**To:** design team
**Subject:** folding survey drone, kick-off

State survey offices and road authorities want one aircraft for laser scanners and mapping cameras. They buy by framework tender, score price against flight time, and keep their own repair workshops. We will build a folding four-rotor battery drone, about 200 a year. Price matters, but this is an upper-middle product, not a cheap one.

**Flight**
- Payload 7 kg. Ready-to-fly mass 21 kg without payload; take-off limit 28 kg.
- Supply 44.4 V nominal. Loaded hover at no more than 3,650 W, for 0.45 h.

**Transport and handling**
- Folded, standing on its own feet: within 1,150 x 640 x 420 mm.
- One person unfolds it and changes batteries without tools.
- One switch makes it electrically dead, reached from outside the rotor discs.
- Level touchdown at 1.0 m/s at full load without lasting damage.

**Payload interface**
- Four M5 threads on a 100 mm square. Room below for a scanner 350 mm long and 150 mm high.
- M12 T-coded power socket to IEC 61076-2-111, with 100 W at supply voltage and 12 V at 1 A. M12 A-coded 8-pole socket for timing and commands.

**Navigation**
- Centimetre satellite positioning with a clear view of the sky. Compasses well away from heavy currents.

**Environment and service**
- Field use from -10 to 40 °C, in dust and light rain.
- Workshops change blades, motors and landing legs with ordinary hand tools.

**Making**
We mill, turn, print and assemble in house. Known suppliers cast, forge, extrude, weld, cut and fold sheet, bend tube, laminate composites, form and mould plastics and rubber, heat-treat, coat and fill circuit boards.

# The design

## Loads to design for

- Hover at 28 kg: 28 × 9.81 / 4 = 69 N a rotor.
- Full climb: 130 N a rotor; I size the structure for 140 N.
- Touchdown: 1.0 m/s at 30 kg, 2 kg above the take-off limit, is 15 J. For fittings I assume three times the weight, to be tested.
- Payload: 7 kg at three times its weight is 206 N.

## Large rotors that still fit the car

**1. Rotor size.** Hover power falls as disc diameter grows. I take two-blade propellers of 2 × (40 + 378) = 836 mm. At 70 N they need 2.4 N m at 3,000 rpm, so four take 2.4 × 314 × 4 = 3,014 W at the shafts. At 83% efficiency that is 3,630 W. Discs of 710 mm would need 836/710 = 1.18 times as much, about 4,300 W. The price of four rotors is that one failed motor brings the aircraft down. So the manual forbids flight over people and traffic without a tested parachute whose own trigger also stops the motors. The model has no parachute: its mass, place and lowest useful height are still to be worked out, and until then surveys over live traffic are missed.

**2. Arms fold level, side by side.** Folding them down fails: the rotor sits 434 mm from a hinge only 267 mm above the ground. Instead, each arm swings 120° about an upright pin. The front hinges stand at x ±188 and the rear ones at ±236, so the front arms lie inside the rear ones. Width is 2 × (236 + 52) = 576 mm. The tubes rise 3°, which carries the folded front motor about 20 mm over the rear arm's root. Spread, neighbouring discs pass 91 mm apart.

**3. Blades fold on the hub.** At 4,100 rpm a 70 g blade with its centre of mass at about 185 mm pulls 0.07 × 0.185 × 429² = 2.4 kN. An M8 bolt carries this in double shear between a 7075 hub and a 3 mm bar. Acetal washers and a wave spring give the friction that keeps a folded blade still.

## A frame that takes the arms' bending

**4. Two thin decks.** One rotor puts 140 × 0.434 = 61 N m into its hinge. Two 1.5 mm decks, 28.5 mm apart between mid-planes, are some 270 times as stiff in bending as one 3 mm plate. Webs and bulkheads slot in and are bonded.

**5. Aluminium, not laminate.** Decks are 7075 and arm tubes 6061. Laminate of the same sections would be some 40% lighter. Aluminium costs less, takes threads, and shows a dent where laminate can split unseen. This choice costs 40% of 1.6 kg, about 0.6 kg, which the packs make up.

**6. Arm tube, 28 x 1.5 mm.** At its root screw holes the moment is 140 × 0.376 = 53 N m. On 627 mm³ that is 84 MPa, about a third of yield. At the holes' edges it is about 200 MPa, and their fatigue life is still to be worked out.

**7. Hinge and lock.** A clevis turns on an 8 mm steel pin in bronze bushes. The bushes are 31 mm apart between centres, so each takes 61/0.031 = 2.0 kN. A hand-turned M10 x 1 screw drives a dog into a drilled seat, one for folded and one for spread. With a plain pin, 0.1 mm of play at 11 mm radius would be 4 mm at the motor; the dog's conical point takes it up. After 4.5 turns the dog is clear and a keeper stops the screw, so it cannot be lost.

## Motors and energy

**8. Direct drive.** No gearbox is needed at 3,000 rpm.

| Rotor | Needed | Available |
|---|---|---|
| Hover at 30 kg | 2.5 N m | 2.9 N m rated |
| Full climb, 130 N | 4.6 N m | 4.6 N m peak |

Full climb uses the whole peak: to be measured, with a stronger motor if it falls short. Lift passes from the shaft's retainer through the lower 6901 bearing to a shoulder in the base. Magnet ring and stator are bonded. In 30 K of cooling the aluminium bell shrinks 99 × 11e-6 × 30 = 0.03 mm more than its steel ring, and a press fit could let go.

**9. Four packs.** Each is 22.2 V and 22 Ah: two in series, two strings in parallel, 1,954 Wh. Hover for 0.45 h at 3,650 W uses 84% of that. With common cells, 197 Wh/kg, a pack weighs 2.48 kg and the aircraft 23.05 kg, which is 2.05 kg too much; laminate decks and tubes would take off only 0.6 kg of it. So the packs have semi-solid cells and weigh 1.95 kg each, 250 Wh/kg with the case. That saves 4 × 0.53 = 2.12 kg. Their price, their ageing, and their capacity and peak current down to -10 °C, are to be checked. Packs slide onto blind-mate plugs under hinged hoods, and a strap holds each pair.

**10. One switch.** A locking toggle under the tail opens transistors in the packs' return. It sits on the centreline; the rear discs come no nearer than x 194.

## Landing without losing the scanner's room

**11. Sprung hoops.** Rigid legs would pass the blow to the scanner. Two tempered steel hoops, 16 x 0.6 mm, bend instead. I estimate 19 J for the pair without a set. Cross pins stop them turning in their clamps, and braces tie the feet to the belly.

**12. Payload slide.** The plate enters from the right into flared rails on silicone dampers. Its standoffs end 190 mm above the ground, and the landing gear leaves 418 mm between front and rear.

## Antennas and wiring

**13. Three satellite antennas.** The positioning antenna stands above the roof. Two side modules carry the compasses on masts, about 190 mm above the arms' supply leads. Left folded, a mast would lie in the rear disc, so a sprung pin locks it upright.

**14. Arm harness.** Supply, signal and lamp leads loop past the hinge pin and run inside the tube. The supply and signal leads leave by a slot inside the motor clamp, which bridges the weakened section; the lamp's run on to the tube's end. The speed controller hangs below, in the rotor's wash.

## Making 200 a year

- Decks, webs, bulkheads, keepers: laser-cut. Battery trays and brace brackets: cut and folded.
- Knuckles, arm roots, hubs, clamps, rails: milled, since 200 sets do not repay forging dies.
- Pins, shafts, lock screws, pillars: turned.
- Arm and brace tubes: sawn stock. Hoops: bent, drilled, then hardened.
- Covers: ABS sheet formed and routed, with far cheaper tools than injection moulds of that size.
- Pack docks, lamp lenses, feet: moulded. Hood fittings and board lid: printed nylon.
- Bought: blades in balanced pairs, motor kits, bearings, speed controllers, packs, antennas, dampers, latches.

## Assembly and service

1. Fit payload dampers, knuckles and some spacers to the lower deck; stand the walls in their slots.
2. Load the upper deck with spacers, trays, docks and switch; close the box; fit the power board.
3. Build each motor, then its arm; pin the arms, thread the harnesses, fit the locks.
4. Fit hoops and braces, payload mount, electronics tray, antennas and middle cover.
5. With the switch off, fit packs and hoods. Propellers go on last.

Blades, motors and hoops come off with keys and spanners. Rotor, motor and landing-gear screws need fresh thread locker. Soldering a plug on at the arm is no work for hand tools, so spare motors come with their leads through the base and the plug on; the leads are laid beside the tube and tied. A new arm needs new plugs at the power board, because its leads are threaded before the plugs go on.

## Check against the brief

- **21 kg ready to fly:** not yet shown. I estimate 20.3 kg plus 0.65 kg of wire, if the packs pass their check. Only 50 g are in hand; to be weighed. If it is heavier, decks and tubes must be laminate.
- **7 kg within 28 kg:** open too, by the same estimate, 20.95 + 7 = 27.95 kg. A parachute would come off the payload and miss the 7 kg; the buyer has to be asked, or the frame made lighter.
- **3,650 W for 0.45 h:** to be tested. With 7 kg the motors take 3,630 × (68.5/70)^1.5 = 3,514 W by calculation. The scanner's 100 + 12 W and some 14 W for electronics and lamps make it 3,640 W, so almost nothing is in hand. If it draws more, the blades must be longer.
- **44.4 V:** met, 2 × 22.2 V.
- **Folded size:** met, 1,041 x 576 x 381 mm against 1,150 x 640 x 420 mm.
- **No tools:** met with wings, pull knobs and straps, but the hoods open only with arms spread, blades straight and masts up.
- **Switch outside the discs:** met, x 0 against 194. That every rail goes dead is to be tested.
- **Touchdown:** to be tested. First work out the hoops' sink: with the rotors stopped, 30 kg adds 3 J per 10 mm, so beyond 14 mm the 19 J are used up and the tube needs a thicker wall.
- **Scanner room:** met standing, with 40 mm below a 150 mm scanner. How far the hoops sink in a hard landing is to be tested; beyond 40 mm they must stand taller.
- **Payload threads and sockets:** met, four M5 on a 100 mm square, 130 W, and 12 V at 1.5 A.
- **Positioning and compasses:** to be tested with motors running.
- **-10 to 40 °C, dust and rain:** to be tested. The flight controller is coated and the power board has a lid, but motors and hinges are open. The 6901 bearings need seals, not yet specified.
- **Hand-tool service:** met for blades, legs and motors. Spare hoops come with their feet and end plugs bonded on, spare motors with their plug on.
- **Price:** not costed; to be done before release.

design.py (build123d, millimetres) builds the pieces and their assembly, and ends with product, the parts list, where each made piece names the folder of its shop programs. Part 1 of 4:

FILE: design.py
import functools
import math

from build123d import *


PLATE, STOUT_PLATE = 1.5, 2
BELLY_Z = 226
BOX_HEIGHT = 27
FLOOR_Z = BELLY_Z + PLATE
CEILING_Z = FLOOR_Z + BOX_HEIGHT
DECK_Z = CEILING_Z + PLATE
DECK_HALF, END_HALF = 110, 88
WEB_X, WEB_TABS, WEB_PITCH = 84, (-205, -130, -45, 45, 130, 205), 40
KEEL, KEEL_TABS = (320, 446), (-433, -345, 345, 433)  # the webs run on under nose and tail, tapering
BULKHEAD_OFFSET = 27  # to each side of the hinge line
BULKHEAD_HALF = {-1: 162, 1: 206}  # front, rear
BULKHEAD_TABS = {-1: (-122, -50, 50, 122), 1: (-168, -105, -50, 50, 105, 168)}
TAB, TAB_PLAY, TAB_LEAD = 14, 0.3, 0.8
CLEAR = {3: 3.4, 4: 4.5, 5: 5.5, 6: 6.6, 8: 8.1}  # clearance holes; the M8 blade bolt is a close fit
PITCH = {3: 0.5, 4: 0.7, 5: 0.8, 6: 1, 8: 1.25, 10: 1}  # the M10 is fine
SPACER_D = 8
PANEL_THREAD, PANEL_HOLE, PANEL_NUT = 12, 12.2, 3  # M12x1 of sockets, latches and switch
GROMMET_Y, GROMMET_HOLE = 98, 20
TIE_X, TIE_YS = 105, (100, 145)  # cable ties round the deck's edge

# ---- Arm hinges. A hinge's own frame: z on the pin, +y along the folded arm, +x outboard on a right-hand one
HINGE_Y, HINGE_Z = 252, 267
FRONT_HINGE_X, REAR_HINGE_X = 188, 236
FRONT_TOE = 1.8
FOLD = 120
PIN_D, PIN_PLAY = 8, 0.06  # the bushes close by 0.02 when pressed in
BUSH_D, BUSH_LENGTH, BUSH_FLANGE = 11, 9, 1
PRESS = 0.04
LUG_R, LUG_HALF = 13, 20
CABLE_GAP = (-10, 6)  # between the knuckle's lugs
COLUMN_X = (-42, -24)
FOOT_BACK, FOOT_HALF = -74, 20
KNUCKLE_SCREWS = [(x, y) for x in (-68, -50) for y in (-14, 14)]
CLEVIS_HALF, CHEEK_R = 28, 11
WAVE, WAVE_GAP = 0.5, 0.7
WEB_IN, WEB_THIN, WEB_OUT, LOCK_BOSS_Z = 13.5, 17.5, 24.5, -2
CLEVIS_DEPTH, CLEVIS_BACK = 27, 33
SOCKET_W, SOCKET_H, SOCKET_END = 33, 37, 76
TUBE_SCREW_Y = 58
LOCK_Z, LOCK_THREAD, LOCK_TURNS = 13, 10, 4.5
LOCK_SHOULDER = WEB_OUT - LOCK_TURNS * PITCH[LOCK_THREAD]  # it meets the keeper when the dog is clear, so the screw is captive
SEAT_D, SEAT_DEPTH, SEAT_POINT, DOG_PLAY, DOG_TIP = 8, 6, 2.4, 0.1, 6.4  # the two drilled seats of the lock
KEEPER_T, KEEPER_D, KEEPER_EAR, KEEPER_SCREWS, KEEPER_TURN = 2, 19, 8.4, 25, 30
DETENT_R, DETENT_HOLE, DETENTS = 6.5, 2, 12  # a sprung ball in the wing clicks into these during the last turn
DETENT_D, DETENT_LENGTH, DETENT_BALL, DETENT_STROKE = 5, 6, 4, (-0.7, 0.5)
WING_X, WING_THICK = WEB_OUT + KEEPER_T + 0.5, 10
WING_STEM, WING_STEM_END, WING_BORE, WING_PIN, WING_PIN_X = 6, WING_X + 6, 6.5, 2.5, WING_X + 3
WING = [(0, -10.5, 1), (2, -13, 2), (8.5, -13, 3), (9.5, -1, 3), (2.5, 15, 1.2), (0, 9, 1)]

ARM = 434
DIHEDRAL = 3
TUBE_D, TUBE_WALL, GLUE_GAP = 28, 1.5, 0.1
TUBE_START, TUBE_END = 34, 472
CABLE_WAY, CABLE_BUSH_FLANGE, CABLE_BUSH_LENGTH = 24, 1, 9
EXIT_Y, EXIT_SLOT = ARM, (20, 14)  # the leads leave the tube's underside inside the motor clamp, which bridges the slot
CLAMP_SIDE, CLAMP_HALF, CLAMP_GAP = 45, 20, 1
CLAMP_WINDOW = (39, 25)
DOWEL_D, DOWEL_LENGTH, DOWEL_Y, DOWEL_HOLE = 4, 10, -17.5, 4.1  # one in each clamp half enters the tube and sets the motor upright
MOTOR_Z = ARM * math.tan(math.radians(DIHEDRAL)) + CLAMP_HALF
MOTOR_PCD = 50
ESC_SIZE, ESC_Y, ESC_LEAD_Z = (32, 72, 18), -64, -9
ESC_SCREWS = [(-19, -26), (19, -26), (-19, -4), (19, -4)]
SADDLE_T, SADDLE_BORE, SADDLE_WALL, SADDLE_FOOT, SADDLE_TAP = 6, 28.5, 3.5, (46, 11), 6.5
SADDLE_Y = ESC_Y + ESC_SCREWS[0][1]
LENS_D, LENS_SKIRT, LENS_FRONT, LENS_DOME, LENS_RIBS = 32, 9, 7, 18, 6
LAMP_D, BOARD = 27.4, 1.6
LAMP_SCREW_Z, LAMP_PILOT, LAMP_CLEAR = -4.5, 2.3, 3  # from the tube's end, on its underside

# ---- Motors, z from the underside of the base; profiles are (radius, z)
# Bell, ring and hub are balanced together on their bearings to G2.5, with epoxy putty inside the rim
MOTOR_R = 52
BEARING_BORE, BEARING_D, BEARING_W = 12, 24, 6  # 6901 with C3 clearance
BEARING_ZS = (6, 24)
STATOR_BORE, PAD_Z, HUB_TOP = 30, 8, 30
STACK_Z, STACK, END_TURNS = 9.5, 20, 3
WINDOW_R, WINDOW_D, WINDOWS = 40, 18, 12
PAD_VENT_PCD, PAD_VENT_D, PAD_VENT_STARTS = 46, 9, (15, 75)
RING_Z, RING_BORE, RIM_Z, BELL_TOP = 4, 99, 34, 38
BOND_GAP = 0.06  # stator and magnet ring are bonded against shoulders, as steel pressed on aluminium lets go in frost
SHAFT_SEAT, SPIGOT_D, SPIGOT_H = 13, 16, 2
BELL_POCKET = (23.5, 47.5, 34)  # inner radius, outer radius, ceiling
VENT_R, VENT_D, VENTS = 30, 8, 8
HUB_PCD = 38
BASE_OUTSIDE = [(MOTOR_R - 0.5, 0), (MOTOR_R, 0.5), (MOTOR_R, 3), (29.5, 3), (29.5, PAD_Z), ((STATOR_BORE - BOND_GAP) / 2, PAD_Z),
                ((STATOR_BORE - BOND_GAP) / 2, HUB_TOP - 1), (STATOR_BORE / 2 - 0.5, HUB_TOP)]
BEARING_SEAT = (BEARING_D + 0.02) / 2  # H7: the outer rings slide in and settle in retaining compound, so nothing pinches the balls
BASE_INSIDE = [(BEARING_SEAT + 0.4, HUB_TOP), (BEARING_SEAT, HUB_TOP - 0.4), (BEARING_SEAT, BEARING_ZS[1]), (10.5, BEARING_ZS[1]),
               (10.5, BEARING_ZS[0] + BEARING_W), (BEARING_SEAT, BEARING_ZS[0] + BEARING_W), (BEARING_SEAT, 0.4), (BEARING_SEAT + 0.4, 0)]
BELL_OUTSIDE = [(RING_BORE / 2 - 0.4, HUB_TOP), ((RING_BORE - BOND_GAP) / 2, HUB_TOP + 0.4), ((RING_BORE - BOND_GAP) / 2, RIM_Z), (MOTOR_R - 0.5, RIM_Z),
                (MOTOR_R, RIM_Z + 0.5), (MOTOR_R, 35.5), (MOTOR_R - 1, 36.5), (25, BELL_TOP)]
SHAFT_END = BEARING_ZS[0] + 0.2  # short of the lower ring, so that the retainer clamps rings, spacer and bell against the head
JOURNAL = BEARING_BORE + 0.01  # m5
SHAFT_OUTSIDE = [(BEARING_BORE / 2 - 0.5, SHAFT_END), (JOURNAL / 2, SHAFT_END + 0.8), (JOURNAL / 2, HUB_TOP + 0.5),
                 ((SHAFT_SEAT + PRESS) / 2, HUB_TOP + 1.5), ((SHAFT_SEAT + PRESS) / 2, BELL_TOP), (SPIGOT_D / 2 - 0.02, BELL_TOP),
                 (SPIGOT_D / 2 - 0.02, BELL_TOP + SPIGOT_H - 0.5), (SPIGOT_D / 2 - 0.5, BELL_TOP + SPIGOT_H)]
SHAFT_TAP = 12
RETAINER_D, RETAINER_T = 15.5, 2
BEARING_SPACER = (15, 12.1, BEARING_ZS[1] - BEARING_ZS[0] - BEARING_W)

# ---- Propellers: bought carbon blades, weighed and balanced in pairs
PIVOT_R = 40
HUB_END_R, HUB_WAIST, HUB_DISC_D = 13, 19, 48
HUB_THICK, HUB_WEB, BAR_THICK = 8.5, 6.5, 3
HUB_FILLET, HUB_SCREW_Z, HUB_COUNTERBORE = 2, 4.5, 8  # at the feet of the pivot bosses, and the screws' seats
HUB_POSTS = [(x, y) for x in (-9, 9) for y in (-6.5, 6.5)]
HUB_POST_D, HUB_POST_PEG = 5, 3
BAR_SLOT_X, BAR_SLOT, BAR_HOLE = 17, (16, 6), 8
SLEEVE_D, SLEEVE_PLAY, ROOT_THICK, ROOT_D, WASHER_T = 13, 0.25, 11, 21, 1
BLADE_SPRING = (20, 13.2)  # a wave washer of 0.3 strip, 1.5 high when free, that presses with 80 N in its gap
SLEEVE_LENGTH = WAVE_GAP + ROOT_THICK + 2 * WASHER_T
# The pitch suits the motor: 70 N at 3,000 rpm and 2.4 N m, 130 N at 4,100 rpm and 4.6 N m
# from the pivot, leading edge, chord, thickness, pitch angle, height of the pitch axis, fullness of the trailing half
BLADE = [(-12, 7, 14, 4.5, 0, 0, 1), (0, 14, 28, 6, 0, 0, 1), (13, 22.5, 43, 8, 1.5, -0.3, 0.8), (30, 24, 50.8, 7.4, 5.4, -0.4, 0.6),
         (50, 24.5, 56, 6.3, 9.5, -0.5, 0.3), (73, 24.1, 60.5, 5.2, 12, -0.7, 0.1), (99, 23.3, 63, 4.4, 12.5, -1, 0), (127, 22.6, 61, 4.3, 11.5, -1.6, 0),
         (157, 21.9, 58.4, 4.2, 10.2, -2.2, 0), (188, 21.1, 55.5, 4, 9, -2.9, 0), (220, 20.3, 52.3, 3.8, 8, -3.6, 0), (252, 19.5, 48.8, 3.6, 7.2, -4.3, 0),
         (284, 18.8, 45, 3.2, 6.5, -5, 0), (316, 18, 40.9, 2.8, 6, -5.7, 0), (347, 17.2, 36.6, 2.4, 6, -6.3, 0), (378, 16.5, 32, 2, 6, -7, 0)]
TRAILING_EDGE = 0.9
BLADE_SWING = 112.5  # from straight to where the root meets a post

# ---- The four corners: hinge x, hinge y, heading of the folded arm, hand, then the hub's heading and its two blades' headings as they lie
CORNERS = {"front right": (FRONT_HINGE_X, -HINGE_Y, FRONT_TOE, 1, -10, (-105.3, -99)),
           "front left": (-FRONT_HINGE_X, -HINGE_Y, -FRONT_TOE, -1, 33, (-70.5, -62.5)),
           "rear left": (-REAR_HINGE_X, HINGE_Y, 180, 1, 39, (-60.3, -52.2)),
           "rear right": (REAR_HINGE_X, HINGE_Y, 180, -1, -39, (-129, -120.9))}

RIM_Z0, COVER_WALL, SHOULDER_R, NOTCH_R = 258, 1.5, 4.5, 5
SEAM_Y, SEAM_GAP, SEAM_LAP, SEAM_BOND = -247, 0.8, 6, 12
# the lower edge in plan: x, y, corner radius, inward lean of the facet that follows
FRONT_RIM = [(0, -517, 120, 6), (62, -510, 8, 20), (92, -476, 120, 15), (126, -416, 150, 9), (166, -305, 160, 4), (164, 70, 12, 12)]
TAIL_RIM = [(116, 20, 12, 4), (118, 240, 200, 4), (135, 415, 60, 15), (77, 517, 10, 8), (0, 526, 200, 8)]
# the roof across y: crown height, the ridge's edge (x, z), the ridge's foot (x, z), and the height at ROOF_HALF
ROOF_HALF = 190
FRONT_ROOF = [(-530, 295, 40, 293, 60, 289, 273), (-480, 315, 46, 313, 66, 309, 291), (-420, 329, 52, 327, 72, 322, 301), (-340, 339, 59, 337, 79, 330, 309),
              (-250, 345, 65, 343, 86, 332, 311), (-160, 346, 69, 344, 92, 333, 313), (-50, 345, 88, 343, 112, 334, 315), (90, 341, 100, 339, 126, 331, 315)]
TAIL_ROOF = [(0, 329, 76, 326, 98, 320, 306), (150, 338, 82, 335, 102, 329, 312), (290, 345, 80, 342, 102, 335, 316), (400, 348, 54, 347, 78, 340, 314),
             (470, 334, 48, 332, 70, 325, 302), (540, 312, 44, 310, 64, 305, 288)]
MIDDLE_EDGE = [(0, -140, 30), (24, -128, 30), (86, -25, 40), (180, 32)]  # the notch round the antenna
TAIL_EDGE = [(0, 66, 60), (48, 87, 40), (92, 148, 40), (140, 190)]
FRONT_NOTCH = (-302, -208, 301)  # round the front hinges: from y, to y, top
TAIL_NOTCH = (140, 262, 285)  # for the rear cables
COVER_SCREW_Z, COVER_WASHER, POST_SIDE, POST_TOP, POST_TAP = 270, 1, 12, 5, 7.5
MIDDLE_SCREW_YS = (-170, -65)
# Nose (-1) and tail (1) cover are hoods over the packs: they swing up on the brass screws, past centre, and two wing latches hold each shut
HOOD_PIVOT_Y = {-1: -451, 1: 468}
HOOD_OPEN = {-1: 107.5, 1: 117.5}  # its edge then lies on the keels
HOOD_PIN, HOOD_PLAY = (6, 20), 0.2  # the brass screw's shoulder
HOOD_BUSH_D, HOOD_BUSH_IN, HOOD_BUSH_HOLE, HOOD_BUSH_FLANGE = 9.5, 15, 13, (18, 2)
LATCH_Y, LATCH_INSET, LATCH_NECK = {-1: -346, 1: 312}, 12, 3.5
LATCH_STEM, LATCH_PIN, LATCH_CUP = 5, (2, 10.5), 9
HOOD_LUG, HOOD_LUG_T, HOOD_LUG_WALL = (20, 24, 20), 3, 2

# ---- Landing gear: a hoop's own frame is the front one's
LEG_D, LEG_WALL, LEG_BEND = 16, 0.6, 32
HOOP_Y, HOOP_TOP_X, SKID_X = 235, 205, 270
LEG_CLAMP = (18, 40, 13)
LEG_CLAMP_X, LEG_SCREW_Y = 72, 15
HOOP_PIN, HOOP_PIN_WALL, HOOP_PIN_LENGTH, HOOP_PIN_SEAT = 4, 0.8, 24, 4.2  # through the crossbar and between the clamp's halves, it keeps the hoop from turning
HOOP_Z = BELLY_Z - LEG_CLAMP[2]
FOOT_D, FOOT_BORE, FOOT_LENGTH, FOOT_Y, FOOT_RIBS = 27, LEG_D + GLUE_GAP, 36, 272, 8
SKID_Z = FOOT_D / 2
TOE_Y, HEEL_Y = 374, 228
PLUG_COLLAR, PLUG_LENGTH = 3, 16
BRACE_D, BRACE_WALL = 14, 1
EYE_THICK, EYE_TIP, EYE_FLAT, EYE_NECK, EYE_SHANK = 6, 7, 13, 17, 16
BRACE_Y = HEEL_Y - PLUG_COLLAR - EYE_THICK / 2
BRACE_TOP = (16, 166)  # x, z
BRACE_SPAN = math.hypot(SKID_X - BRACE_TOP[0], BRACE_TOP[1] - SKID_Z)
BRACE_LEAN = math.degrees(math.atan2(SKID_X - BRACE_TOP[0], BRACE_TOP[1] - SKID_Z))
LOOP_AT, LOOP_SIZE, LOOP_W, LOOP_T = 112, (36, 17), 10, 2
BRACKET_T, BRACKET_HALF, BRACKET_FLANGE, BRACKET_DROP, BRACKET_BEND, BRACKET_CORNER = 3, 25, 27, 8, 3, 6
BRACKET_WINDOW = (40, 16)
BRACKET_SCREW = (16, 200)

# ---- Batteries
PACK = (91, 206, 61)
PACK_X, PACK_Y, PACK_SOCKET_Z, PACK_PLAY = 47, 235, 18, 0.8
PACK_TILT = 2.4  # a pack slides in with its outer end so far raised, and drops behind the tray's end lip
TRAY_T, TRAY_BEND, TRAY_HALF, TRAY_START = 1, 1.5, 70, 160
TRAY_SIDE_LIP, TRAY_END_LIP = (75, 16), (120, 9)  # length, height
PAD, PAD_CORNER, PAD_Y = (40, 170, 5), 5, 248
STRAP_W, STRAP_T, STRAP_YS = 25, 1.5, (-300, 300)
PACK_Z = DECK_Z + TRAY_T + PAD[2]
PLUG_NOSE, PLUG_FLANGE, PLUG_SCREWS = (26, 8, 12), (46, 4, 18), 36  # the blind-mate plug of a pack
PLUG_BACK, PLUG_TAIL, PLUG_POLES = 5, (7, 8), 14
DOCK_Y = PACK_Y - PACK[1] / 2 - PLUG_FLANGE[1]
DOCK_BACK, DOCK_WALL, DOCK_DEPTH, DOCK_FLARE, DOCK_FOOT, DOCK_DRAFT = 2.5, 1.8, 22, (10, 2), 3, 0.01
DOCK_MOUTH, DOCK_TOP = DOCK_Y + DOCK_DEPTH, PACK_Z + PACK[2] + PACK_PLAY + DOCK_WALL - DECK_Z
DOCK_SCREWS = [(x, y) for x in (-77, 77) for y in (119.5, 156)]

# ---- Electronics
PDB_SIZE, PDB_T, PDB_LIFT = (110, 136), 2, 6
PDB_HOLES = [(x, y) for x in (-49, 49) for y in (-62, 0, 62)]
LID_H, LID_WALL, LID_PLAY, LID_SCREW, FILM = 26, 1.2, 1.5, 24, 0.5
PILLAR, PILLAR_H, SMALL_DAMPER = (72, 80), 32, (12, 10)
SHELF_Z = DECK_Z + PILLAR_H + SMALL_DAMPER[1]
SHELF_TOP = SHELF_Z + PLATE
FC_SIZE, FC_Y = (64, 42, 18), -64
MODULE_SIZE, MODULE_AT = (40, 56, 14), (57, 12)
SOCKET_Z, SMA_STANDS = 8, 8
SOCKET_MOUTHS = {"CLIK-Mate 12": (20.4, 5.9), "JST GH 6": (9.2, 4.6), "JST GH 5": (7.9, 4.6), "JST GH 4": (6.7, 4.6), "JST GH 3": (5.4, 4.6)}
FC_SOCKETS = {"power": (Pos(0, -FC_SIZE[1] / 2, SOCKET_Z) * Rot(0, 0, -90), "CLIK-Mate 12"), "payload": (Pos(16, FC_SIZE[1] / 2, SOCKET_Z) * Rot(0, 0, 90), "JST GH 3"),
              **{f"{side} {use}": (Pos(s * FC_SIZE[0] / 2, y, SOCKET_Z) * Rot(0, 0, 90 - 90 * s), plug)
                 for side, s in (("right", 1), ("left", -1)) for use, y, plug in (("module", 9, "JST GH 6"), ("mast", -5, "JST GH 4"))}}
MODULE_SOCKET = (Pos(0, -MODULE_SIZE[1] / 2, SOCKET_Z) * Rot(0, 0, -90), "JST GH 6")
TIMING_SOCKET = (Pos(-MODULE_SIZE[0] / 2, 20, SOCKET_Z) * Rot(0, 0, 180), "JST GH 5")
MODULE_COAX = Pos(0, MODULE_SIZE[1] / 2 + SMA_STANDS, SOCKET_Z) * Rot(0, 0, 90)
SHELF_TIE_YS = (-40, 66)
PDB_PACK_PAD, PDB_ARM_PLUG_Y, PDB_SIGNAL_PLUG_Y = (38, 59), 38, 18
PDB_PAYLOAD_PLUG_X, PDB_PEG_Y, PDB_SWITCH_PLUG_X = -22, -63.4, 13
SWITCH_Y, SWITCH_BODY, SWITCH_NECK, SWITCH_THROW = 461, (20, 14, 13), 9, 30  # under the tail's end, outside the rotors' discs
WHIP_Y, WHIP_NECK = 270, 11

# ---- Antennas
ANTENNA_Y, DISC_Z, DISC_D, DOME_D, DOME_H, DOME_RING = 20, 344, 88, 68, 28, 8
ANTENNA_POST_PCD, ANTENNA_POST_D, ANTENNA_PCD = 77, 5, 44
TNC_D, TNC_DROP, TNC_THREAD = 17, 36, 11.1  # 7/16-28 UNEF
MAST_X, MAST_Y, MAST_Z = 148, 268, 350
MAST_D, MAST_FLATS, MAST_LENGTH, MAST_HEEL, MAST_FLAT_END = 10, 7, 103, 18, 16
MAST_EYE, DISC_SPRING = 5.1, 1.15  # the pair of disc springs stands 1.5 high when free, and presses with 300 N
MAST_POST_T, MAST_REBATE, MAST_POST_FOOT, MAST_STOP = 10, 5, 5, 13
MAST_COLUMN, MAST_POST_SCREWS = (-9, 1), (-16, 8)  # outboard of the pivot
INDEX_R, INDEX_THREAD, INDEX_PIN, INDEX_HOLE, INDEX_STROKE, INDEX_BODY = 13, 6, 3, 3.1, 4, 9  # a sprung pin locks the upright mast by its heel
PUCK_D, PUCK_H = 60, 14
PUCK_COLLAR, PUCK_LEAD = (15, 12), 24  # a cross screw in the collar fixes the compass's heading

# ---- Payload mount
DAMPER, DAMPER_AT = (20, 15), 52
CRADLE_Z = BELLY_Z - DAMPER[1] - STOUT_PLATE
PAYLOAD_SIDE, PAYLOAD_T, PAYLOAD_HOLES, PAYLOAD_STANDOFF = 150, 5, 100, 10
RAIL, RAIL_GROOVE, RAIL_LIP, RAIL_FLARE = (13, 156, 12), (4, 5.3), 3.2, (12, 2)
RAIL_Y = (RAIL[1] - PAYLOAD_SIDE) / 2
RAIL_X = PAYLOAD_SIDE / 2 + 0.4 - RAIL_GROOVE[0]
RAIL_SCREW_X, RAIL_SCREW_YS, CATCH_Y = 8.5, (-66, 0, 66), -55
MOUNT = Rot(0, 0, 90)  # the plate slides in from the right, between the hoops, with a scanner up to 400 long
OUTLET_Y, OUTLET_NECK = 3 * WEB_PITCH, 8  # its power and data sockets, in the left web

SIDES = (1, -1)
LOW = (Align.CENTER, Align.CENTER, Align.MIN)
HIGH = (Align.CENTER, Align.CENTER, Align.MAX)
LEG_SCREWS = [(s * LEG_CLAMP_X, e * HOOP_Y + k * LEG_SCREW_Y) for e in (-1, 1) for s in SIDES for k in SIDES]
BRACKET_SCREWS = [(s * BRACKET_SCREW[0], e * BRACKET_SCREW[1]) for e in (-1, 1) for s in SIDES]
PILLARS = [(s * PILLAR[0], e * PILLAR[1]) for e in (-1, 1) for s in SIDES]
SPACERS = LEG_SCREWS + BRACKET_SCREWS + PILLARS
DAMPERS = [(s * DAMPER_AT, e * DAMPER_AT) for e in (-1, 1) for s in SIDES]
HANDS = [c[3] for c in CORNERS.values()]
HINGES = [Pos(x, y, HINGE_Z) * Rot(0, 0, heading) for x, y, heading, *_ in CORNERS.values()]
ALONG_TUBE = Rot(DIHEDRAL - 90, 0, 0)  # z along the arm tube, y downward
MOTORS = [hinge * Pos(0, ARM, MOTOR_Z) for hinge in HINGES]
ROTORS = [Pos(motor.position) * Rot(0, 0, c[4]) for motor, c in zip(MOTORS, CORNERS.values())]
PIVOTS = [rotor * Pos(s * PIVOT_R, 0, BELL_TOP + HUB_THICK) for rotor in ROTORS for s in SIDES]
BLADES = [Pos(pivot.position) * Pos(0, 0, (SLEEVE_LENGTH + WAVE_GAP) / 2) * Rot(0, 0, heading)
          for pivot, heading in zip(PIVOTS, [h for c in CORNERS.values() for h in c[5]])]


# ======== Sketch helpers

def outline(corners, plane=Plane.XY):
    """A closed sketch through corners (u, v) or (u, v, radius)."""
    with BuildSketch(plane) as sketch:
        Polygon(*[c[:2] for c in corners], align=None)
        for u, v, radius in (c for c in corners if len(c) > 2):
            fillet(sketch.vertices().sort_by_distance((u, v, 0))[0], radius)
    return sketch.sketch


def both_sides(half):
    """The corners of a right half, followed by their mirror images."""
    return list(half) + [(-c[0], *c[1:]) for c in reversed(half) if abs(c[0]) > 1e-6]


def section(profile):
    """A half section (radius, z) to revolve about z."""
    return outline(profile, Plane.XZ)


def turn(point, angle):
    c, s = math.cos(math.radians(angle)), math.sin(math.radians(angle))
    return (point[0] * c - point[1] * s, point[0] * s + point[1] * c)


def circle_of(diameter, count, start=45):
    return [turn((diameter / 2, 0), start + k * 360 / count) for k in range(count)]


def spot(place, x=0, y=0, z=0):
    """A point of a placed piece, in the product's frame."""
    return tuple((place * Location((x, y, z))).position)


def way(place, x=0, y=0, z=0):
    """A direction of a placed piece, in the product's frame."""
    return tuple(Vector(spot(place, x, y, z)) - place.position)


def drilled_depth(size, depth):
    return depth + 2 * PITCH[size]


def blind_thread(size, depth):
    """The room of a blind tapped hole that runs down from z = 0."""
    with BuildPart() as room:
        Cylinder(size / 2, depth, align=HIGH)
        Cylinder((size - PITCH[size]) / 2, drilled_depth(size, depth), align=HIGH)
    return room.part


def ring(outside, bore, height):
    with BuildPart() as piece:
        with BuildSketch():
            Circle(outside / 2)
            Circle(bore / 2, mode=Mode.SUBTRACT)
        extrude(amount=height)
    return piece.part


def other_hand(piece, plane=Plane.YZ):
    with BuildPart() as image:
        mirror(piece, about=plane)
    return image.part


# ======== Covers

def facets(rim):
    """Each facet of a skirt, all the way round: its first corner, outward normal, lean and the corner's radius."""
    corners = both_sides([c[:3] for c in rim])
    leans = {frozenset((a[:2], b[:2])): a[3] for a, b in zip(rim, rim[1:])}
    found = []
    for a, b in zip(corners, corners[1:] + corners[:1]):
        normal = Vector(b[1] - a[1], a[0] - b[0]).normalized()
        found.append((Vector(a[:2]), normal, leans.get(frozenset(((abs(a[0]), a[1]), (abs(b[0]), b[1]))), rim[-1][3]), a[2]))
    return found


def skirt_section(rim, z, inset):
    """The skirt's outline at height z, inset from its outer face."""
    lines = [(n, n.dot(p) - (z - RIM_Z0) * math.tan(math.radians(lean)) - inset / math.cos(math.radians(lean)), r) for p, n, lean, r in facets(rim)]
    corners = []
    for (m, c, _), (n, d, radius) in zip(lines[-1:] + lines, lines):
        det = m.X * n.Y - m.Y * n.X
        corners.append(((c * n.Y - d * m.Y) / det, (m.X * d - n.X * c) / det, radius - math.copysign(inset, det)))
    return outline(corners, Plane.XY.offset(z - RIM_Z0))


def roof_section(row, inset):
    y, crown, ridge_x, ridge_z, foot_x, foot_z, eaves = row
    drop, inward = RIM_Z0 + inset, inset / 4
    eave, foot, ridge, top = (Vector(x, y, z - drop) for x, z in ((ROOF_HALF, eaves), (foot_x - inward, foot_z), (ridge_x - inward, ridge_z), (0, crown)))
    half = [eave, foot + (eave - foot) * 0.5, foot + (eave - foot) * 0.15, foot, (foot + ridge) / 2, ridge + (foot - ridge) * 0.2, ridge, ridge + (top - ridge) * 0.1, (ridge + top) / 2, top]
    poles = both_sides([tuple(p) for p in half])
    sides = Wire.make_polygon([poles[-1], (-ROOF_HALF, y, -40), (ROOF_HALF, y, -40), poles[0]], close=False)
    return Face(Wire([Edge.make_bspline(poles, [0] * 3 + list(range(len(poles) - 2)) + [len(poles) - 3] * 3, 3), *sides.edges()]))


@functools.cache
def pod(end, inset, below=12):
    """The solid form of the front (-1) or tail (1) pod, z from its lower edge: a faceted skirt under a ridged roof."""
    rim, roof = (FRONT_RIM, FRONT_ROOF) if end < 0 else (TAIL_RIM, TAIL_ROOF)
    with BuildPart() as form:
        loft([skirt_section(rim, z, inset) for z in (RIM_Z0 - below, RIM_Z0 + 96)], ruled=True)
        loft([roof_section(row, inset) for row in roof], mode=Mode.INTERSECT)
        fillet(form.faces().sort_by(Axis.Z)[-1].edges(), SHOULDER_R - inset)
    return form.part


def cover_seat(end, y, side, z=COVER_SCREW_Z):
    """A place on the inside of a pod's skirt: x out through the wall, z up along it."""
    rim = FRONT_RIM if end < 0 else TAIL_RIM
    a, b = next((a, b) for a, b in zip(rim, rim[1:]) if a[1] < y < b[1])
    lean = math.radians(a[3])
    level = Vector(side * (b[1] - a[1]), a[0] - b[0]).normalized()
    out, up = level * math.cos(lean) + Vector(0, 0, math.sin(lean)), level * -math.sin(lean) + Vector(0, 0, math.cos(lean))
    x = side * a[0] - (COVER_WALL + out.Y * (y - a[1]) + out.Z * (z - RIM_Z0)) / out.X
    return Plane((x, y, z), x_dir=out, z_dir=up).location


def pivot_place(end, side):
    """A hood's pivot on the inside of its skirt: z outward along the axis, x the way that the wall faces off it."""
    seat = cover_seat(end, HOOD_PIVOT_Y[end], side)
    return Plane(seat.position, x_dir=(0, *way(seat, x=1)[1:]), z_dir=(side, 0, 0)).location


def lug_place(end, side):
    """A latch lug's corner on the inside of the skirt: x level and outward, z up."""
    seat = cover_seat(end, LATCH_Y[end], side, DECK_Z + LATCH_NECK)
    return Plane(seat.position, x_dir=(*way(seat, x=1)[:2], 0), z_dir=(0, 0, 1)).location


MIDDLE_SEATS = [cover_seat(-1, y, s) for y in MIDDLE_SCREW_YS for s in SIDES]
SIDE_LEAN = FRONT_RIM[4][3]
HOOD_PIVOTS = [pivot_place(e, s) for e in (-1, 1) for s in SIDES]
HOOD_LUGS = [lug_place(e, s) for e in (-1, 1) for s in SIDES]
LATCHES = [lug * Pos(-LATCH_INSET, 0, -LATCH_NECK) for lug in HOOD_LUGS]
END_SEATS = [Plane(spot(pivot, z=-HOOD_BUSH_IN), x_dir=way(pivot, z=1), z_dir=(0, 0, 1)).location for pivot in HOOD_PIVOTS]
WALL_SKEW = math.acos(way(cover_seat(-1, HOOD_PIVOT_Y[-1], 1), x=1)[0])  # between wall and pivot, alike at nose and tail
PIVOT_WALL = Pos(0, 0, COVER_WALL / 2 / math.cos(WALL_SKEW)) * Rot(0, math.degrees(WALL_SKEW), 0) * Pos(0, 0, COVER_WALL / 2)  # its outer face
THROUGH_WALL = Pos(COVER_WALL, 0, 0) * Rot(0, 90, 0)
NOSE_PLAN = [(ROOF_HALF, -540), (ROOF_HALF, SEAM_Y - SEAM_GAP / 2)]
MIDDLE_PLAN = [(MIDDLE_EDGE[-1][0], SEAM_Y + SEAM_GAP / 2), *reversed(MIDDLE_EDGE)]
TAIL_PLAN = [*TAIL_EDGE, (TAIL_EDGE[-1][0], 540)]


def cover_holes(places, diameter):
    return [(Location((0, 0, -RIM_Z0)) * place, diameter) for place in places]


MIDDLE_HOLES = cover_holes([seat * THROUGH_WALL for seat in MIDDLE_SEATS], CLEAR[5])
NOSE_HOLES, TAIL_HOLES = (cover_holes([pivot * PIVOT_WALL for pivot in pair], HOOD_BUSH_HOLE) for pair in (HOOD_PIVOTS[:2], HOOD_PIVOTS[2:]))


def cover_notch(start, stop, top):
    return outline([(start, -20), (stop, -20), (stop, top - RIM_Z0, NOTCH_R), (start, top - RIM_Z0, NOTCH_R)], Plane.YZ)


def cover(end, plan, notch, holes):
    """The part of a pod's skin that lies within plan, notched at both flanks and drilled."""
    outer, inner = pod(end, 0), pod(end, COVER_WALL, 14)
    with BuildPart() as shell:
        add(outer)
        add(inner, mode=Mode.SUBTRACT)
        extrude(outline(both_sides(plan)), amount=100, mode=Mode.INTERSECT)
        extrude(cover_notch(*notch), amount=ROOF_HALF, both=True, mode=Mode.SUBTRACT)
        for place, diameter in holes:
            with Locations(place):
                Cylinder(diameter / 2, 8, mode=Mode.SUBTRACT)
    return shell.part


def make_nose_cover():
    return cover(-1, NOSE_PLAN, FRONT_NOTCH, NOSE_HOLES)


def make_middle_cover():
    return cover(-1, MIDDLE_PLAN, FRONT_NOTCH, MIDDLE_HOLES)


def make_tail_cover():
    return cover(1, TAIL_PLAN, TAIL_NOTCH, TAIL_HOLES)


def make_seam_strip():
    """Bonded into the middle cover, it laps under the nose cover"""
    outer, inner = pod(-1, COVER_WALL + 0.1), pod(-1, COVER_WALL + 1.9, 14)
    with BuildPart() as strip:
        add(outer)
        add(inner, mode=Mode.SUBTRACT)
        with Locations((0, SEAM_Y + (SEAM_BOND - SEAM_LAP) / 2, FRONT_NOTCH[2] + 1 - RIM_Z0)):
            Box(2 * ROOF_HALF, SEAM_BOND + SEAM_LAP, 60, align=LOW, mode=Mode.INTERSECT)
    return strip.part


def make_hood_bush():
    """Its flange is bonded inside the skirt and its spigot fills the hole"""
    with BuildPart() as bush:
        with Locations((0, 0, HOOD_PLAY - HOOD_BUSH_IN)):
            Cylinder(HOOD_BUSH_D / 2, HOOD_PIN[1] - 2 * HOOD_PLAY, align=LOW)
        with Locations(PIVOT_WALL):
            Cylinder(HOOD_BUSH_HOLE / 2 - GLUE_GAP, 2 * COVER_WALL, align=HIGH)
            with Locations((0, 0, -COVER_WALL - GLUE_GAP)):
                Cylinder(HOOD_BUSH_FLANGE[0] / 2, HOOD_BUSH_FLANGE[1], align=HIGH)
        Hole(HOOD_PIN[0] / 2 + HOOD_PLAY * 0.75)
    return bush.part


def hood_lug(lean):
    """A slotted shelf between two gussets, bonded inside the skirt; the latch's cross pin turns on it"""
    depth, width, height = HOOD_LUG
    slope = math.tan(math.radians(lean))
    top = -GLUE_GAP - height * slope
    side = outline([(-GLUE_GAP, 0), (top, height), (top - HOOD_LUG_WALL, height), (-depth, HOOD_LUG_T), (-depth, 0)], Plane.XZ)
    hollow = outline([(-GLUE_GAP - HOOD_LUG_WALL - HOOD_LUG_T * slope, HOOD_LUG_T, 1), (top - HOOD_LUG_WALL, height), (-depth, height), (-depth, HOOD_LUG_T)], Plane.XZ)
    with BuildPart() as lug:
        extrude(side, amount=width / 2, both=True)
        extrude(hollow, amount=width / 2 - HOOD_LUG_WALL, both=True, mode=Mode.SUBTRACT)
        with BuildSketch():
            with Locations((-LATCH_INSET, 0)):
                SlotOverall(LATCH_PIN[1] + 3, LATCH_STEM + 1, rotation=90)
        extrude(amount=HOOD_LUG_T, mode=Mode.SUBTRACT)
    return lug.part


def make_nose_lug():
    return hood_lug(FRONT_RIM[3][3])


def make_tail_lug():
    return hood_lug(TAIL_RIM[1][3])


def post_foot(lean):
    """The middle of a cover post's mitred foot, with z pointing down through the deck."""
    a = math.radians(lean)
    return Location((-POST_SIDE / 2, 0, (DECK_Z - COVER_SCREW_Z + POST_SIDE / 2 * math.sin(a)) / math.cos(a)), (0, 180 + lean, 0))


def cover_post(lean):
    """A length of square bar, upright or leaning with the skirt"""
    thread = blind_thread(3, POST_TAP)
    with BuildPart() as post:
        with Locations((-POST_SIDE / 2, 0, POST_TOP)):
            Box(POST_SIDE, POST_SIDE, 30, align=HIGH)
        Cylinder(2.5, 3 * POST_SIDE, rotation=(0, 90, 0), mode=Mode.SUBTRACT)
        with Locations(post_foot(lean)):
            Box(40, 40, 20, align=LOW, mode=Mode.SUBTRACT)
            add(thread, mode=Mode.SUBTRACT)
    return post.part


def make_side_post():
    return cover_post(SIDE_LEAN)


def make_end_post():
    return cover_post(0)


POST_FEET = [seat * post_foot(SIDE_LEAN) for seat in MIDDLE_SEATS] + [seat * post_foot(0) for seat in END_SEATS]
KNUCKLE_HOLES = [spot(hinge, hand * x, y)[:2] for hinge, hand in zip(HINGES, HANDS) for x, y in KNUCKLE_SCREWS]
MAST_POSTS = [Pos(s * MAST_X, MAST_Y, MAST_Z) * Rot(0, 0, 90 - 90 * s) * Rot(90, 0, 0) for s in SIDES]  # x outboard, y up, z along the pivot
MAST_POST_MID = MAST_REBATE - MAST_FLATS / 2 - MAST_POST_T / 2
MAST_POST_HOLES = [spot(post, x, 0, MAST_POST_MID)[:2] for post in MAST_POSTS for x in MAST_POST_SCREWS]


# ======== Centre frame

def deck_openings():
    """What both decks have: tab slots and the holes for spacers and knuckles."""
    with BuildSketch() as openings:
        with Locations(*[(s * WEB_X, y) for s in SIDES for y in WEB_TABS]):
            Rectangle(PLATE + TAB_PLAY, TAB + TAB_PLAY)
        with Locations(*[(x, e * HINGE_Y + k * BULKHEAD_OFFSET) for e in SIDES for k in SIDES for x in BULKHEAD_TABS[e]]):
            Rectangle(TAB + TAB_PLAY, PLATE + TAB_PLAY)
        with Locations(*SPACERS, *MAST_POST_HOLES):
            Circle(CLEAR[4] / 2)
        with Locations(*KNUCKLE_HOLES):
            Circle(5.2 / 2)
        with Locations(*[(x, e * HINGE_Y) for e in SIDES for x in (-32, 32)]):
            SlotOverall(52, 24)
        with Locations(*[(s * 39, e * 157) for e in SIDES for s in SIDES]):
            RectangleRounded(66, 64, 12)
        with Locations(*[(s * 47, e * 103) for e in SIDES for s in SIDES]):
            SlotOverall(54, 24)
    return openings.sketch


def make_lower_deck():
    ear_in, ear_out = HINGE_Y - BULKHEAD_OFFSET - 6, HINGE_Y + BULKHEAD_OFFSET + 6
    front, rear, waist = BULKHEAD_HALF[-1] + 2, BULKHEAD_HALF[1] + 2, WEB_X + 6
    edge = outline(both_sides([(front, -ear_out, 6), (front, -ear_in, 6), (waist, -195, 20), (waist, 185, 20), (rear, ear_in, 6), (rear, ear_out, 6)]))
    openings = deck_openings()
    with BuildPart() as deck:
        with BuildSketch():
            add(edge)
            add(openings, mode=Mode.SUBTRACT)
            RectangleRounded(76, 140, 14, mode=Mode.SUBTRACT)
            with Locations((-60, 0), (60, 0)):
                SlotOverall(70, 26, rotation=90, mode=Mode.SUBTRACT)
            with Locations(*DAMPERS):
                Circle(CLEAR[4] / 2, mode=Mode.SUBTRACT)
            with Locations((0, WHIP_Y)):  # SMA bulkhead
                Circle(6.5 / 2, mode=Mode.SUBTRACT)
        extrude(amount=PLATE)
    return deck.part


def make_upper_deck():
    ear_in, ear_out = HINGE_Y - BULKHEAD_OFFSET - 6, HINGE_Y + BULKHEAD_OFFSET + 6
    front, rear = (x + COLUMN_X[0] - 1.5 for x in (FRONT_HINGE_X, REAR_HINGE_X))
    outriggers = [c for y, root in zip(MIDDLE_SCREW_YS, (DECK_HALF, END_HALF)) for c in ((DECK_HALF, y - 13, 5), (165, y - 8, 4), (165, y + 8, 4), (root, y + 14, 5))]
    (nose_x, nose_y, _), (tail_x, tail_y, _) = spot(LATCHES[0]), spot(LATCHES[2])
    edge = outline(both_sides([(WEB_X, HOOD_PIVOT_Y[-1] - 7, 2), (END_HALF, 4 - KEEL[1], 10), (END_HALF, nose_y - 40, 20), (nose_x + 7, nose_y - 9, 6), (nose_x + 12, nose_y + 9, 6), (DECK_HALF, nose_y + 18, 8),
                               (DECK_HALF, -ear_out - 15, 10), (front, -ear_out, 5), (front, -ear_in, 5), (DECK_HALF, -205, 10), *outriggers, (END_HALF, 65, 10), (DECK_HALF, 87, 10),
                               (DECK_HALF, 195, 20), (rear, ear_in, 5), (rear, ear_out, 5), (tail_x + 10, ear_out, 4), (tail_x + 10, tail_y + 8, 6),
                               (END_HALF, tail_y + 25, 10), (END_HALF, KEEL[1] - 4, 10), (WEB_X, HOOD_PIVOT_Y[1] + 7, 2)]))
    bays = [outline([(s * 6, e * 345, 6), (s * (WEB_X - 7), e * 345, 8), (s * (WEB_X - 7), e * 430, 6)]) for s in SIDES for e in SIDES]
    bays += [outline([(0, e * 356, 8), (WEB_X - 7, e * 446, 6), (7 - WEB_X, e * 446, 6)]) for e in SIDES]
    openings = deck_openings()
    with BuildPart() as deck:
        with BuildSketch():
            add(edge)
            add([openings, *bays], mode=Mode.SUBTRACT)
            with Locations(*[(s * WEB_X, y) for s in SIDES for y in KEEL_TABS]):
                Rectangle(PLATE + TAB_PLAY, TAB + TAB_PLAY, mode=Mode.SUBTRACT)
            RectangleRounded(84, PDB_SIZE[1] - 10, 10, mode=Mode.SUBTRACT)
            with Locations(*[spot(latch)[:2] for latch in LATCHES], (0, SWITCH_Y)):
                Circle(PANEL_HOLE / 2, mode=Mode.SUBTRACT)
            with Locations(*[(s * 40, e * 312) for e in SIDES for s in SIDES]):
                RectangleRounded(66, 40, 10, mode=Mode.SUBTRACT)
            with Locations(*[(s * (PACK_X + PACK[0] / 2 + STRAP_T / 2), y) for s in SIDES for y in STRAP_YS]):
                SlotOverall(STRAP_W + 5, 4, rotation=90, mode=Mode.SUBTRACT)
            with Locations(*[(s * (2 * TIE_X - DECK_HALF - 1.5), e * y) for s in SIDES for e in SIDES for y in TIE_YS]):
                SlotOverall(8, 3, rotation=90, mode=Mode.SUBTRACT)
            with Locations(*PDB_HOLES, *[(x, e * y) for x, y in DOCK_SCREWS for e in SIDES], *[spot(foot)[:2] for foot in POST_FEET]):
                Circle(CLEAR[3] / 2, mode=Mode.SUBTRACT)
            with Locations((0, GROMMET_Y), (0, -GROMMET_Y)):
                Circle(GROMMET_HOLE / 2, mode=Mode.SUBTRACT)
        extrude(amount=PLATE)
    return deck.part


def tabbed_wall(edge, tabs, windows, pitch, notches, top_tabs=(), sockets=()):
    """An upright plate of the box, drawn flat: x along it, y its height. Notches are (x, edge below -1 or above 1, width, depth)."""
    tab_end = BOX_HEIGHT / 2 + PLATE - TAB_PLAY
    tab = both_sides([(TAB / 2, BOX_HEIGHT / 2 - 1), (TAB / 2, tab_end - TAB_LEAD), (TAB / 2 - TAB_LEAD, tab_end)])
    stations = [(k - (windows - 1) / 2) * pitch for k in range(windows)]
    with BuildPart() as wall:
        with BuildSketch():
            Polygon(*both_sides(edge), align=None)
            with Locations(*[Pos(x, 0) for x in tabs + top_tabs], *[Pos(x, 0) * Rot(0, 0, 180) for x in tabs]):
                Polygon(*tab, align=None)
            with Locations(*[(x, 0) for x in stations if x not in sockets]):
                SlotOverall(pitch - 12, 14, mode=Mode.SUBTRACT)
            for x in sockets:
                with Locations((x, 0)):
                    Circle(PANEL_HOLE / 2, mode=Mode.SUBTRACT)
            for x, side, width, depth in notches:
                with Locations((x, side * BOX_HEIGHT / 2)):
                    Rectangle(width, 2 * depth, mode=Mode.SUBTRACT)
        extrude(amount=PLATE)
    return wall.part


HALVING = (PLATE + TAB_PLAY, BOX_HEIGHT / 2 + TAB_PLAY)  # where a web crosses a bulkhead


def make_side_web():
    edge = [(KEEL[0], -BOX_HEIGHT / 2), (KEEL[1], BOX_HEIGHT / 2 - 7), (KEEL[1], BOX_HEIGHT / 2)]
    notches = [(y, 1, STRAP_W + 4, STRAP_T + 1) for y in STRAP_YS] + [(e * HINGE_Y + k * BULKHEAD_OFFSET, -1, *HALVING) for e in SIDES for k in SIDES]
    return tabbed_wall(edge, WEB_TABS, 11, WEB_PITCH, notches, KEEL_TABS, (-OUTLET_Y, OUTLET_Y))


def bulkhead(end, windows):
    edge = [(BULKHEAD_HALF[end], -BOX_HEIGHT / 2), (BULKHEAD_HALF[end], BOX_HEIGHT / 2)]
    return tabbed_wall(edge, BULKHEAD_TABS[end], windows, WEB_X / 2.5, [(s * WEB_X, 1, *HALVING) for s in SIDES])


def make_front_bulkhead():
    return bulkhead(-1, 9)


def make_rear_bulkhead():
    return bulkhead(1, 11)


TRAY_INSIDE = (PACK_X + PACK[0] / 2 + PACK_PLAY, PACK[1] / 2 + PACK_PLAY)
TRAY_LIPS = [(0, TRAY_INSIDE[0], *TRAY_SIDE_LIP), (180, TRAY_INSIDE[0], *TRAY_SIDE_LIP), (90, TRAY_INSIDE[1], *TRAY_END_LIP)]  # heading, inner face, length, height


def tray_floor():
    """The flat floor of the rear battery tray, up to its bends."""
    inner, outer = TRAY_START - PACK_Y, TRAY_INSIDE[1] - TRAY_BEND
    with BuildSketch() as floor:
        with Locations((0, inner)):
            RectangleRounded(2 * TRAY_HALF, outer - 1 - inner, 5, align=(Align.CENTER, Align.MIN))
            Rectangle(TRAY_END_LIP[0], outer - inner, align=(Align.CENTER, Align.MIN))
        Rectangle(2 * (TRAY_INSIDE[0] - TRAY_BEND), TRAY_SIDE_LIP[0])
        with Locations(*[(x, y - PACK_Y) for x, y in LEG_SCREWS + BRACKET_SCREWS if y > 0]):
            Circle(CLEAR[4] / 2, mode=Mode.SUBTRACT)
        for y, length in ((-55, 24), (33, 120)):
            with Locations((0, y)):
                RectangleRounded(50, length, 8, mode=Mode.SUBTRACT)
    return floor.sketch


def lip_section(inside, thick, bend, height, plane):
    """A flange that rises from a floor on v = 0, its inner face at u = inside."""
    with BuildSketch(plane) as lip:
        with Locations((inside - bend, thick + bend)):
            Circle(bend + thick)
            Circle(bend, mode=Mode.SUBTRACT)
            Rectangle(bend + thick, bend + thick, align=(Align.MIN, Align.MAX), mode=Mode.INTERSECT)
        with Locations((inside, thick + bend)):
            Rectangle(thick, height - thick - bend, align=(Align.MIN, Align.MIN))
    return lip.sketch


def make_battery_tray():
    with BuildPart() as tray:
        extrude(tray_floor(), amount=TRAY_T)
        for heading, inside, length, height in TRAY_LIPS:
            extrude(lip_section(inside, TRAY_T, TRAY_BEND, height, Plane.XZ.rotated((0, 0, heading))), amount=length / 2, both=True)
    return tray.part


def make_battery_pad():
    with BuildPart() as pad:
        with BuildSketch():
            RectangleRounded(PAD[0], PAD[1], PAD_CORNER)
        extrude(amount=PAD[2])
    return pad.part


def dock_hull():
    back, half, lean = DOCK_Y - DOCK_BACK - DOCK_DRAFT * (PACK_Z + PACK_SOCKET_Z - DECK_Z), TRAY_INSIDE[0] + DOCK_WALL, DOCK_DRAFT * DOCK_TOP
    side = [(back, 0), (DOCK_MOUTH, 0), (DOCK_MOUTH, DOCK_TOP + DOCK_FLARE[1]), (DOCK_MOUTH - DOCK_FLARE[0], DOCK_TOP), (back + lean, DOCK_TOP, 1.5)]
    with BuildPart() as hull:
        extrude(outline(side, Plane.YZ), amount=half + lean, both=True)
        extrude(outline(both_sides([(half + lean, 0), (half, DOCK_TOP + DOCK_FLARE[1])]), Plane.XZ), amount=-DOCK_MOUTH, mode=Mode.INTERSECT)
    return hull.part

def make_pack_dock():
    """The rear one: two bays with flared roofs lead the packs onto their plugs and hold their inner ends down."""
    hull, half, roof = dock_hull(), TRAY_INSIDE[0] + DOCK_WALL, DOCK_TOP - DOCK_WALL
    (screw_x, first), (_, last) = DOCK_SCREWS[2:]
    toe = [(y, (last - y) * DOCK_DRAFT) for y in (DOCK_Y, last + 3.5)]
    with BuildPart() as dock:
        add(hull)
        for s in SIDES:
            for depth, flare in ((0, 0), (DOCK_DEPTH - DOCK_FLARE[0], 0), (DOCK_DEPTH, DOCK_FLARE[1])):
                with BuildSketch(Plane.XZ.offset(-DOCK_Y - depth)), Locations((s * PACK_X, 0)):
                    RectangleRounded(PACK[0] + PACK_PLAY + 2 * depth * DOCK_DRAFT, 2 * (roof + flare + depth * DOCK_DRAFT), 1)
            loft(ruled=True, mode=Mode.SUBTRACT)
            loft([outline([(s * half, 0), (s * half, DOCK_FOOT + more), (s * (screw_x - 6 - more), DOCK_FOOT + more), (s * (screw_x - 6 - more), 0)], Plane.XZ.offset(-y)) for y, more in toe])
        extrude(outline(both_sides([(half, first - 5, 3), (half, DOCK_Y)])), amount=DOCK_FOOT)
        with Locations(*DOCK_SCREWS):
            Hole(CLEAR[3] / 2)
        with BuildSketch(Plane.XZ.offset(-DOCK_Y)):
            with Locations(*[(s * PACK_X, PACK_Z + PACK_SOCKET_Z - DECK_Z) for s in SIDES]):
                RectangleRounded(PLUG_NOSE[0] + 0.6, PLUG_NOSE[2] + 0.6, 3)
                with GridLocations(PLUG_SCREWS, 0, 2, 1):
                    Circle(CLEAR[3] / 2)
                with Locations((0, 26)):
                    RectangleRounded(76, 24, 8)
        extrude(amount=2 * DOCK_BACK, mode=Mode.SUBTRACT)
    return dock.part


# ======== Hinges and arms

KNUCKLE_POCKET = (-57, 0, 24, 18)  # x, y, length, width
FOOT_POCKET = (-33, 0, 18, 32, HINGE_Z - FLOOR_Z - LUG_HALF)  # the same and its depth, from below
RELIEF_AT, RELIEF_D = (LUG_R + 3, 3 - CHEEK_R), 9  # the stop's inside corner


def cable_gap():
    return outline([(COLUMN_X[1], CABLE_GAP[0], 5.5), (20, CABLE_GAP[0]), (20, CABLE_GAP[1]), (COLUMN_X[1], CABLE_GAP[1], 5.5)], Plane.XZ)


def lock_seat():
    with BuildPart() as room:
        revolve(section([(0, -SEAT_DEPTH), (SEAT_D / 2, SEAT_POINT - SEAT_DEPTH), (SEAT_D / 2, 1), (0, 1)]), Axis.Z)
    return room.part


@functools.cache
def make_right_knuckle():
    """The fixed half of a hinge: a foot between the decks, a column and two lugs. Its slanted face stops the spread arm, its toe the folded one."""
    stop_in, stop_out = turn((LUG_R, -CHEEK_R), -FOLD), turn((WEB_OUT, -CHEEK_R), -FOLD)
    head = outline([turn((LUG_R, 0), -FOLD), (0, 0), turn((LUG_R, 0), 100), (COLUMN_X[0], 6, 4), (COLUMN_X[0], stop_out[1], 4), stop_out, stop_in], Plane.XY.offset(-LUG_HALF))
    toe = -SOCKET_W / 2
    foot = outline([(FOOT_BACK, -FOOT_HALF, 6), (stop_out[0] - 2, -FOOT_HALF), stop_out, turn((LUG_R + 4, -CHEEK_R), -FOLD), (toe, 14), (toe, FOOT_HALF), (FOOT_BACK, FOOT_HALF, 6)],
                   Plane.XY.offset(FLOOR_Z - HINGE_Z))
    seat = lock_seat()
    with BuildPart() as knuckle:
        extrude(head, amount=2 * LUG_HALF)
        Cylinder(LUG_R, 2 * LUG_HALF)
        extrude(foot, amount=BOX_HEIGHT)
        extrude(outline([(toe - 4, 0), (0, 0), turn((LUG_R, 0), 70), (toe, FOOT_HALF), (toe - 4, FOOT_HALF)], Plane.XY.offset(-LUG_HALF)), amount=CEILING_Z - HINGE_Z + LUG_HALF)
        with Locations(turn(RELIEF_AT, -FOLD)):
            Hole(RELIEF_D / 2)
        with Locations(*KNUCKLE_SCREWS):
            Hole(2.5)
        extrude(cable_gap(), amount=30, both=True, mode=Mode.SUBTRACT)
        Cylinder(BUSH_D / 2, 2 * LUG_HALF, mode=Mode.SUBTRACT)
        with BuildSketch(Plane.XY.offset(FLOOR_Z - HINGE_Z)):
            with Locations(KNUCKLE_POCKET[:2]):
                RectangleRounded(*KNUCKLE_POCKET[2:], 5.5)
        extrude(amount=BOX_HEIGHT, mode=Mode.SUBTRACT)
        with BuildSketch(Plane.XY.offset(FLOOR_Z - HINGE_Z)):
            with Locations(FOOT_POCKET[:2]):
                RectangleRounded(*FOOT_POCKET[2:4], 5.5)
        extrude(amount=FOOT_POCKET[4], mode=Mode.SUBTRACT)
        for angle in (0, -FOLD):
            with Locations(Plane((*turn((LUG_R, 0), angle), LOCK_Z), z_dir=turn((1, 0), angle))):
                add(seat, mode=Mode.SUBTRACT)
    return knuckle.part


def make_left_knuckle():
    return other_hand(make_right_knuckle())


CLEVIS_GAP = (-LUG_HALF - BUSH_FLANGE, LUG_HALF + BUSH_FLANGE + WAVE_GAP)
CLEVIS_PLAN = [(-CHEEK_R, -CHEEK_R, CHEEK_R - 1), (WEB_OUT, -CHEEK_R), (WEB_OUT, 12, 10), (WEB_THIN, CLEVIS_BACK), (-SOCKET_W / 2, CLEVIS_BACK), (-SOCKET_W / 2, 14, 6)]
KEEPER_HOLES = [Pos(WEB_OUT, 0, LOCK_Z) * Rot(0, 90, 0) * Pos(x, y) for x, y in circle_of(KEEPER_SCREWS, 2, KEEPER_TURN)]
KEEPER_TAP, SUNK_HEAD = 7, 6.72  # ISO 10642 M3
TUBE_SEAT = TUBE_START - CABLE_BUSH_FLANGE


def clevis_gap():
    return outline([(-20, CLEVIS_GAP[0]), (CLEVIS_DEPTH, CLEVIS_GAP[0], 5.5), (CLEVIS_DEPTH, CLEVIS_GAP[1], 5.5), (-20, CLEVIS_GAP[1])], Plane.YZ.offset(WEB_IN))


def socket_section():
    with BuildSketch(Plane(ALONG_TUBE).offset(SOCKET_END)) as socket:
        RectangleRounded(SOCKET_W - 0.6, SOCKET_H, 12)
    return socket.sketch


@functools.cache
def make_right_arm_root():
    """The moving half of a hinge: a clevis whose outer web carries the lock screw, and the tube's socket."""
    tube, thread = Plane(ALONG_TUBE), blind_thread(3, KEEPER_TAP)
    with BuildPart() as root:
        extrude(outline(CLEVIS_PLAN), amount=CLEVIS_HALF, both=True)
        split(bisect_by=tube.offset(CLEVIS_BACK - 2), keep=Keep.BOTTOM)
        extrude(socket_section(), amount=CLEVIS_DEPTH + 2 - SOCKET_END)
        extrude(clevis_gap(), amount=-40, mode=Mode.SUBTRACT)
        with Locations(tube.offset(SOCKET_END)):
            CounterSinkHole((TUBE_D + GLUE_GAP) / 2, (TUBE_D + GLUE_GAP) / 2 + 0.5, SOCKET_END - TUBE_SEAT, 90)
            Cylinder(CABLE_WAY / 2, SOCKET_END - CLEVIS_DEPTH + 2, align=HIGH, mode=Mode.SUBTRACT)
        with Locations(tube.offset(TUBE_SCREW_Y)):
            Cylinder(2, SOCKET_H + 2, rotation=(90, 0, 0), mode=Mode.SUBTRACT)
        Cylinder(PIN_D / 2, 2 * CLEVIS_HALF, mode=Mode.SUBTRACT)
        with Locations((WEB_THIN, 0, LOCK_BOSS_Z)):
            Box(10, 100, 40, align=(Align.MIN, Align.CENTER, Align.MAX), mode=Mode.SUBTRACT)
        with Locations(Plane((WEB_OUT, 0, LOCK_Z), z_dir=(1, 0, 0))):
            Cylinder(LOCK_THREAD / 2, WEB_OUT - WEB_IN, align=HIGH, mode=Mode.SUBTRACT)
        with Locations(*KEEPER_HOLES):
            add(thread, mode=Mode.SUBTRACT)
    return root.part


def make_left_arm_root():
    return other_hand(make_right_arm_root())


PIN_SHOULDER = -2 * CLEVIS_HALF  # the nut seats on it, and cannot draw the cheeks together
PIN_OUTSIDE = [(2.3, -66), (3, -65.3), (3, PIN_SHOULDER), (PIN_D / 2 - 0.3, PIN_SHOULDER), ((PIN_D - PIN_PLAY) / 2, PIN_SHOULDER + 0.8), ((PIN_D - PIN_PLAY) / 2, 0), (6, 0), (6, 2.5), (5.5, 3)]
PIN_FLATS = 10
BUSH_OUTSIDE = [(BUSH_D / 2 - 0.3, -BUSH_LENGTH), ((BUSH_D + PRESS) / 2, 0.8 - BUSH_LENGTH), ((BUSH_D + PRESS) / 2, 0), (8.5, 0), (8.5, BUSH_FLANGE)]
DOG_R = (SEAT_D - DOG_PLAY) / 2
LOCK_OUTSIDE = [*((r, LUG_R - SEAT_DEPTH + SEAT_POINT * 2 * r / SEAT_D) for r in (DOG_TIP / 2, DOG_R)), (DOG_R, LUG_R + 0.2), (LOCK_THREAD / 2, WEB_IN + 0.5), (LOCK_THREAD / 2, LOCK_SHOULDER - 0.6),
                (LOCK_THREAD / 2 - 0.6, LOCK_SHOULDER), (WING_STEM / 2 - 0.05, LOCK_SHOULDER), (WING_STEM / 2 - 0.05, WING_STEM_END - 0.5), (WING_STEM / 2 - 0.5, WING_STEM_END)]


def solid_of(profile):
    """A half section closed along the axis."""
    return section([(0, profile[0][1]), *profile, (0, profile[-1][1])])


def make_hinge_pin():
    with BuildPart() as pin:
        revolve(solid_of(PIN_OUTSIDE), Axis.Z)
        with Locations(*[(0, s * (PIN_FLATS / 2 + 2), 0) for s in SIDES]):  # spanner flats
            Box(14, 4, 4, align=LOW, mode=Mode.SUBTRACT)
    return pin.part


def make_hinge_bush():
    with BuildPart() as bush:
        revolve(solid_of(BUSH_OUTSIDE), Axis.Z)
        Hole(PIN_D / 2)
    return bush.part


def make_lock_screw():
    """z runs outward from the hinge pin; the dog enters a seat of the knuckle, and its point takes up the play."""
    with BuildPart() as screw:
        revolve(solid_of(LOCK_OUTSIDE), Axis.Z)
        with Locations((0, 0, WING_PIN_X)):
            Cylinder(WING_PIN / 2, 10, rotation=(90, 0, 0), mode=Mode.SUBTRACT)
    return screw.part


def make_lock_wing():
    with BuildPart() as wing:
        extrude(outline(WING), amount=WING_THICK / 2, both=True)
        with Locations(Plane((0, 0, 0), z_dir=(-1, 0, 0))):
            Hole(WING_STEM / 2, WING_BORE)
        with Locations(Plane((0, -DETENT_R, 0), z_dir=(-1, 0, 0))):
            Hole(DETENT_D / 2, DETENT_LENGTH)
        with Locations((WING_PIN_X - WING_X, 0, 0)):
            Hole(WING_PIN / 2)
    return wing.part
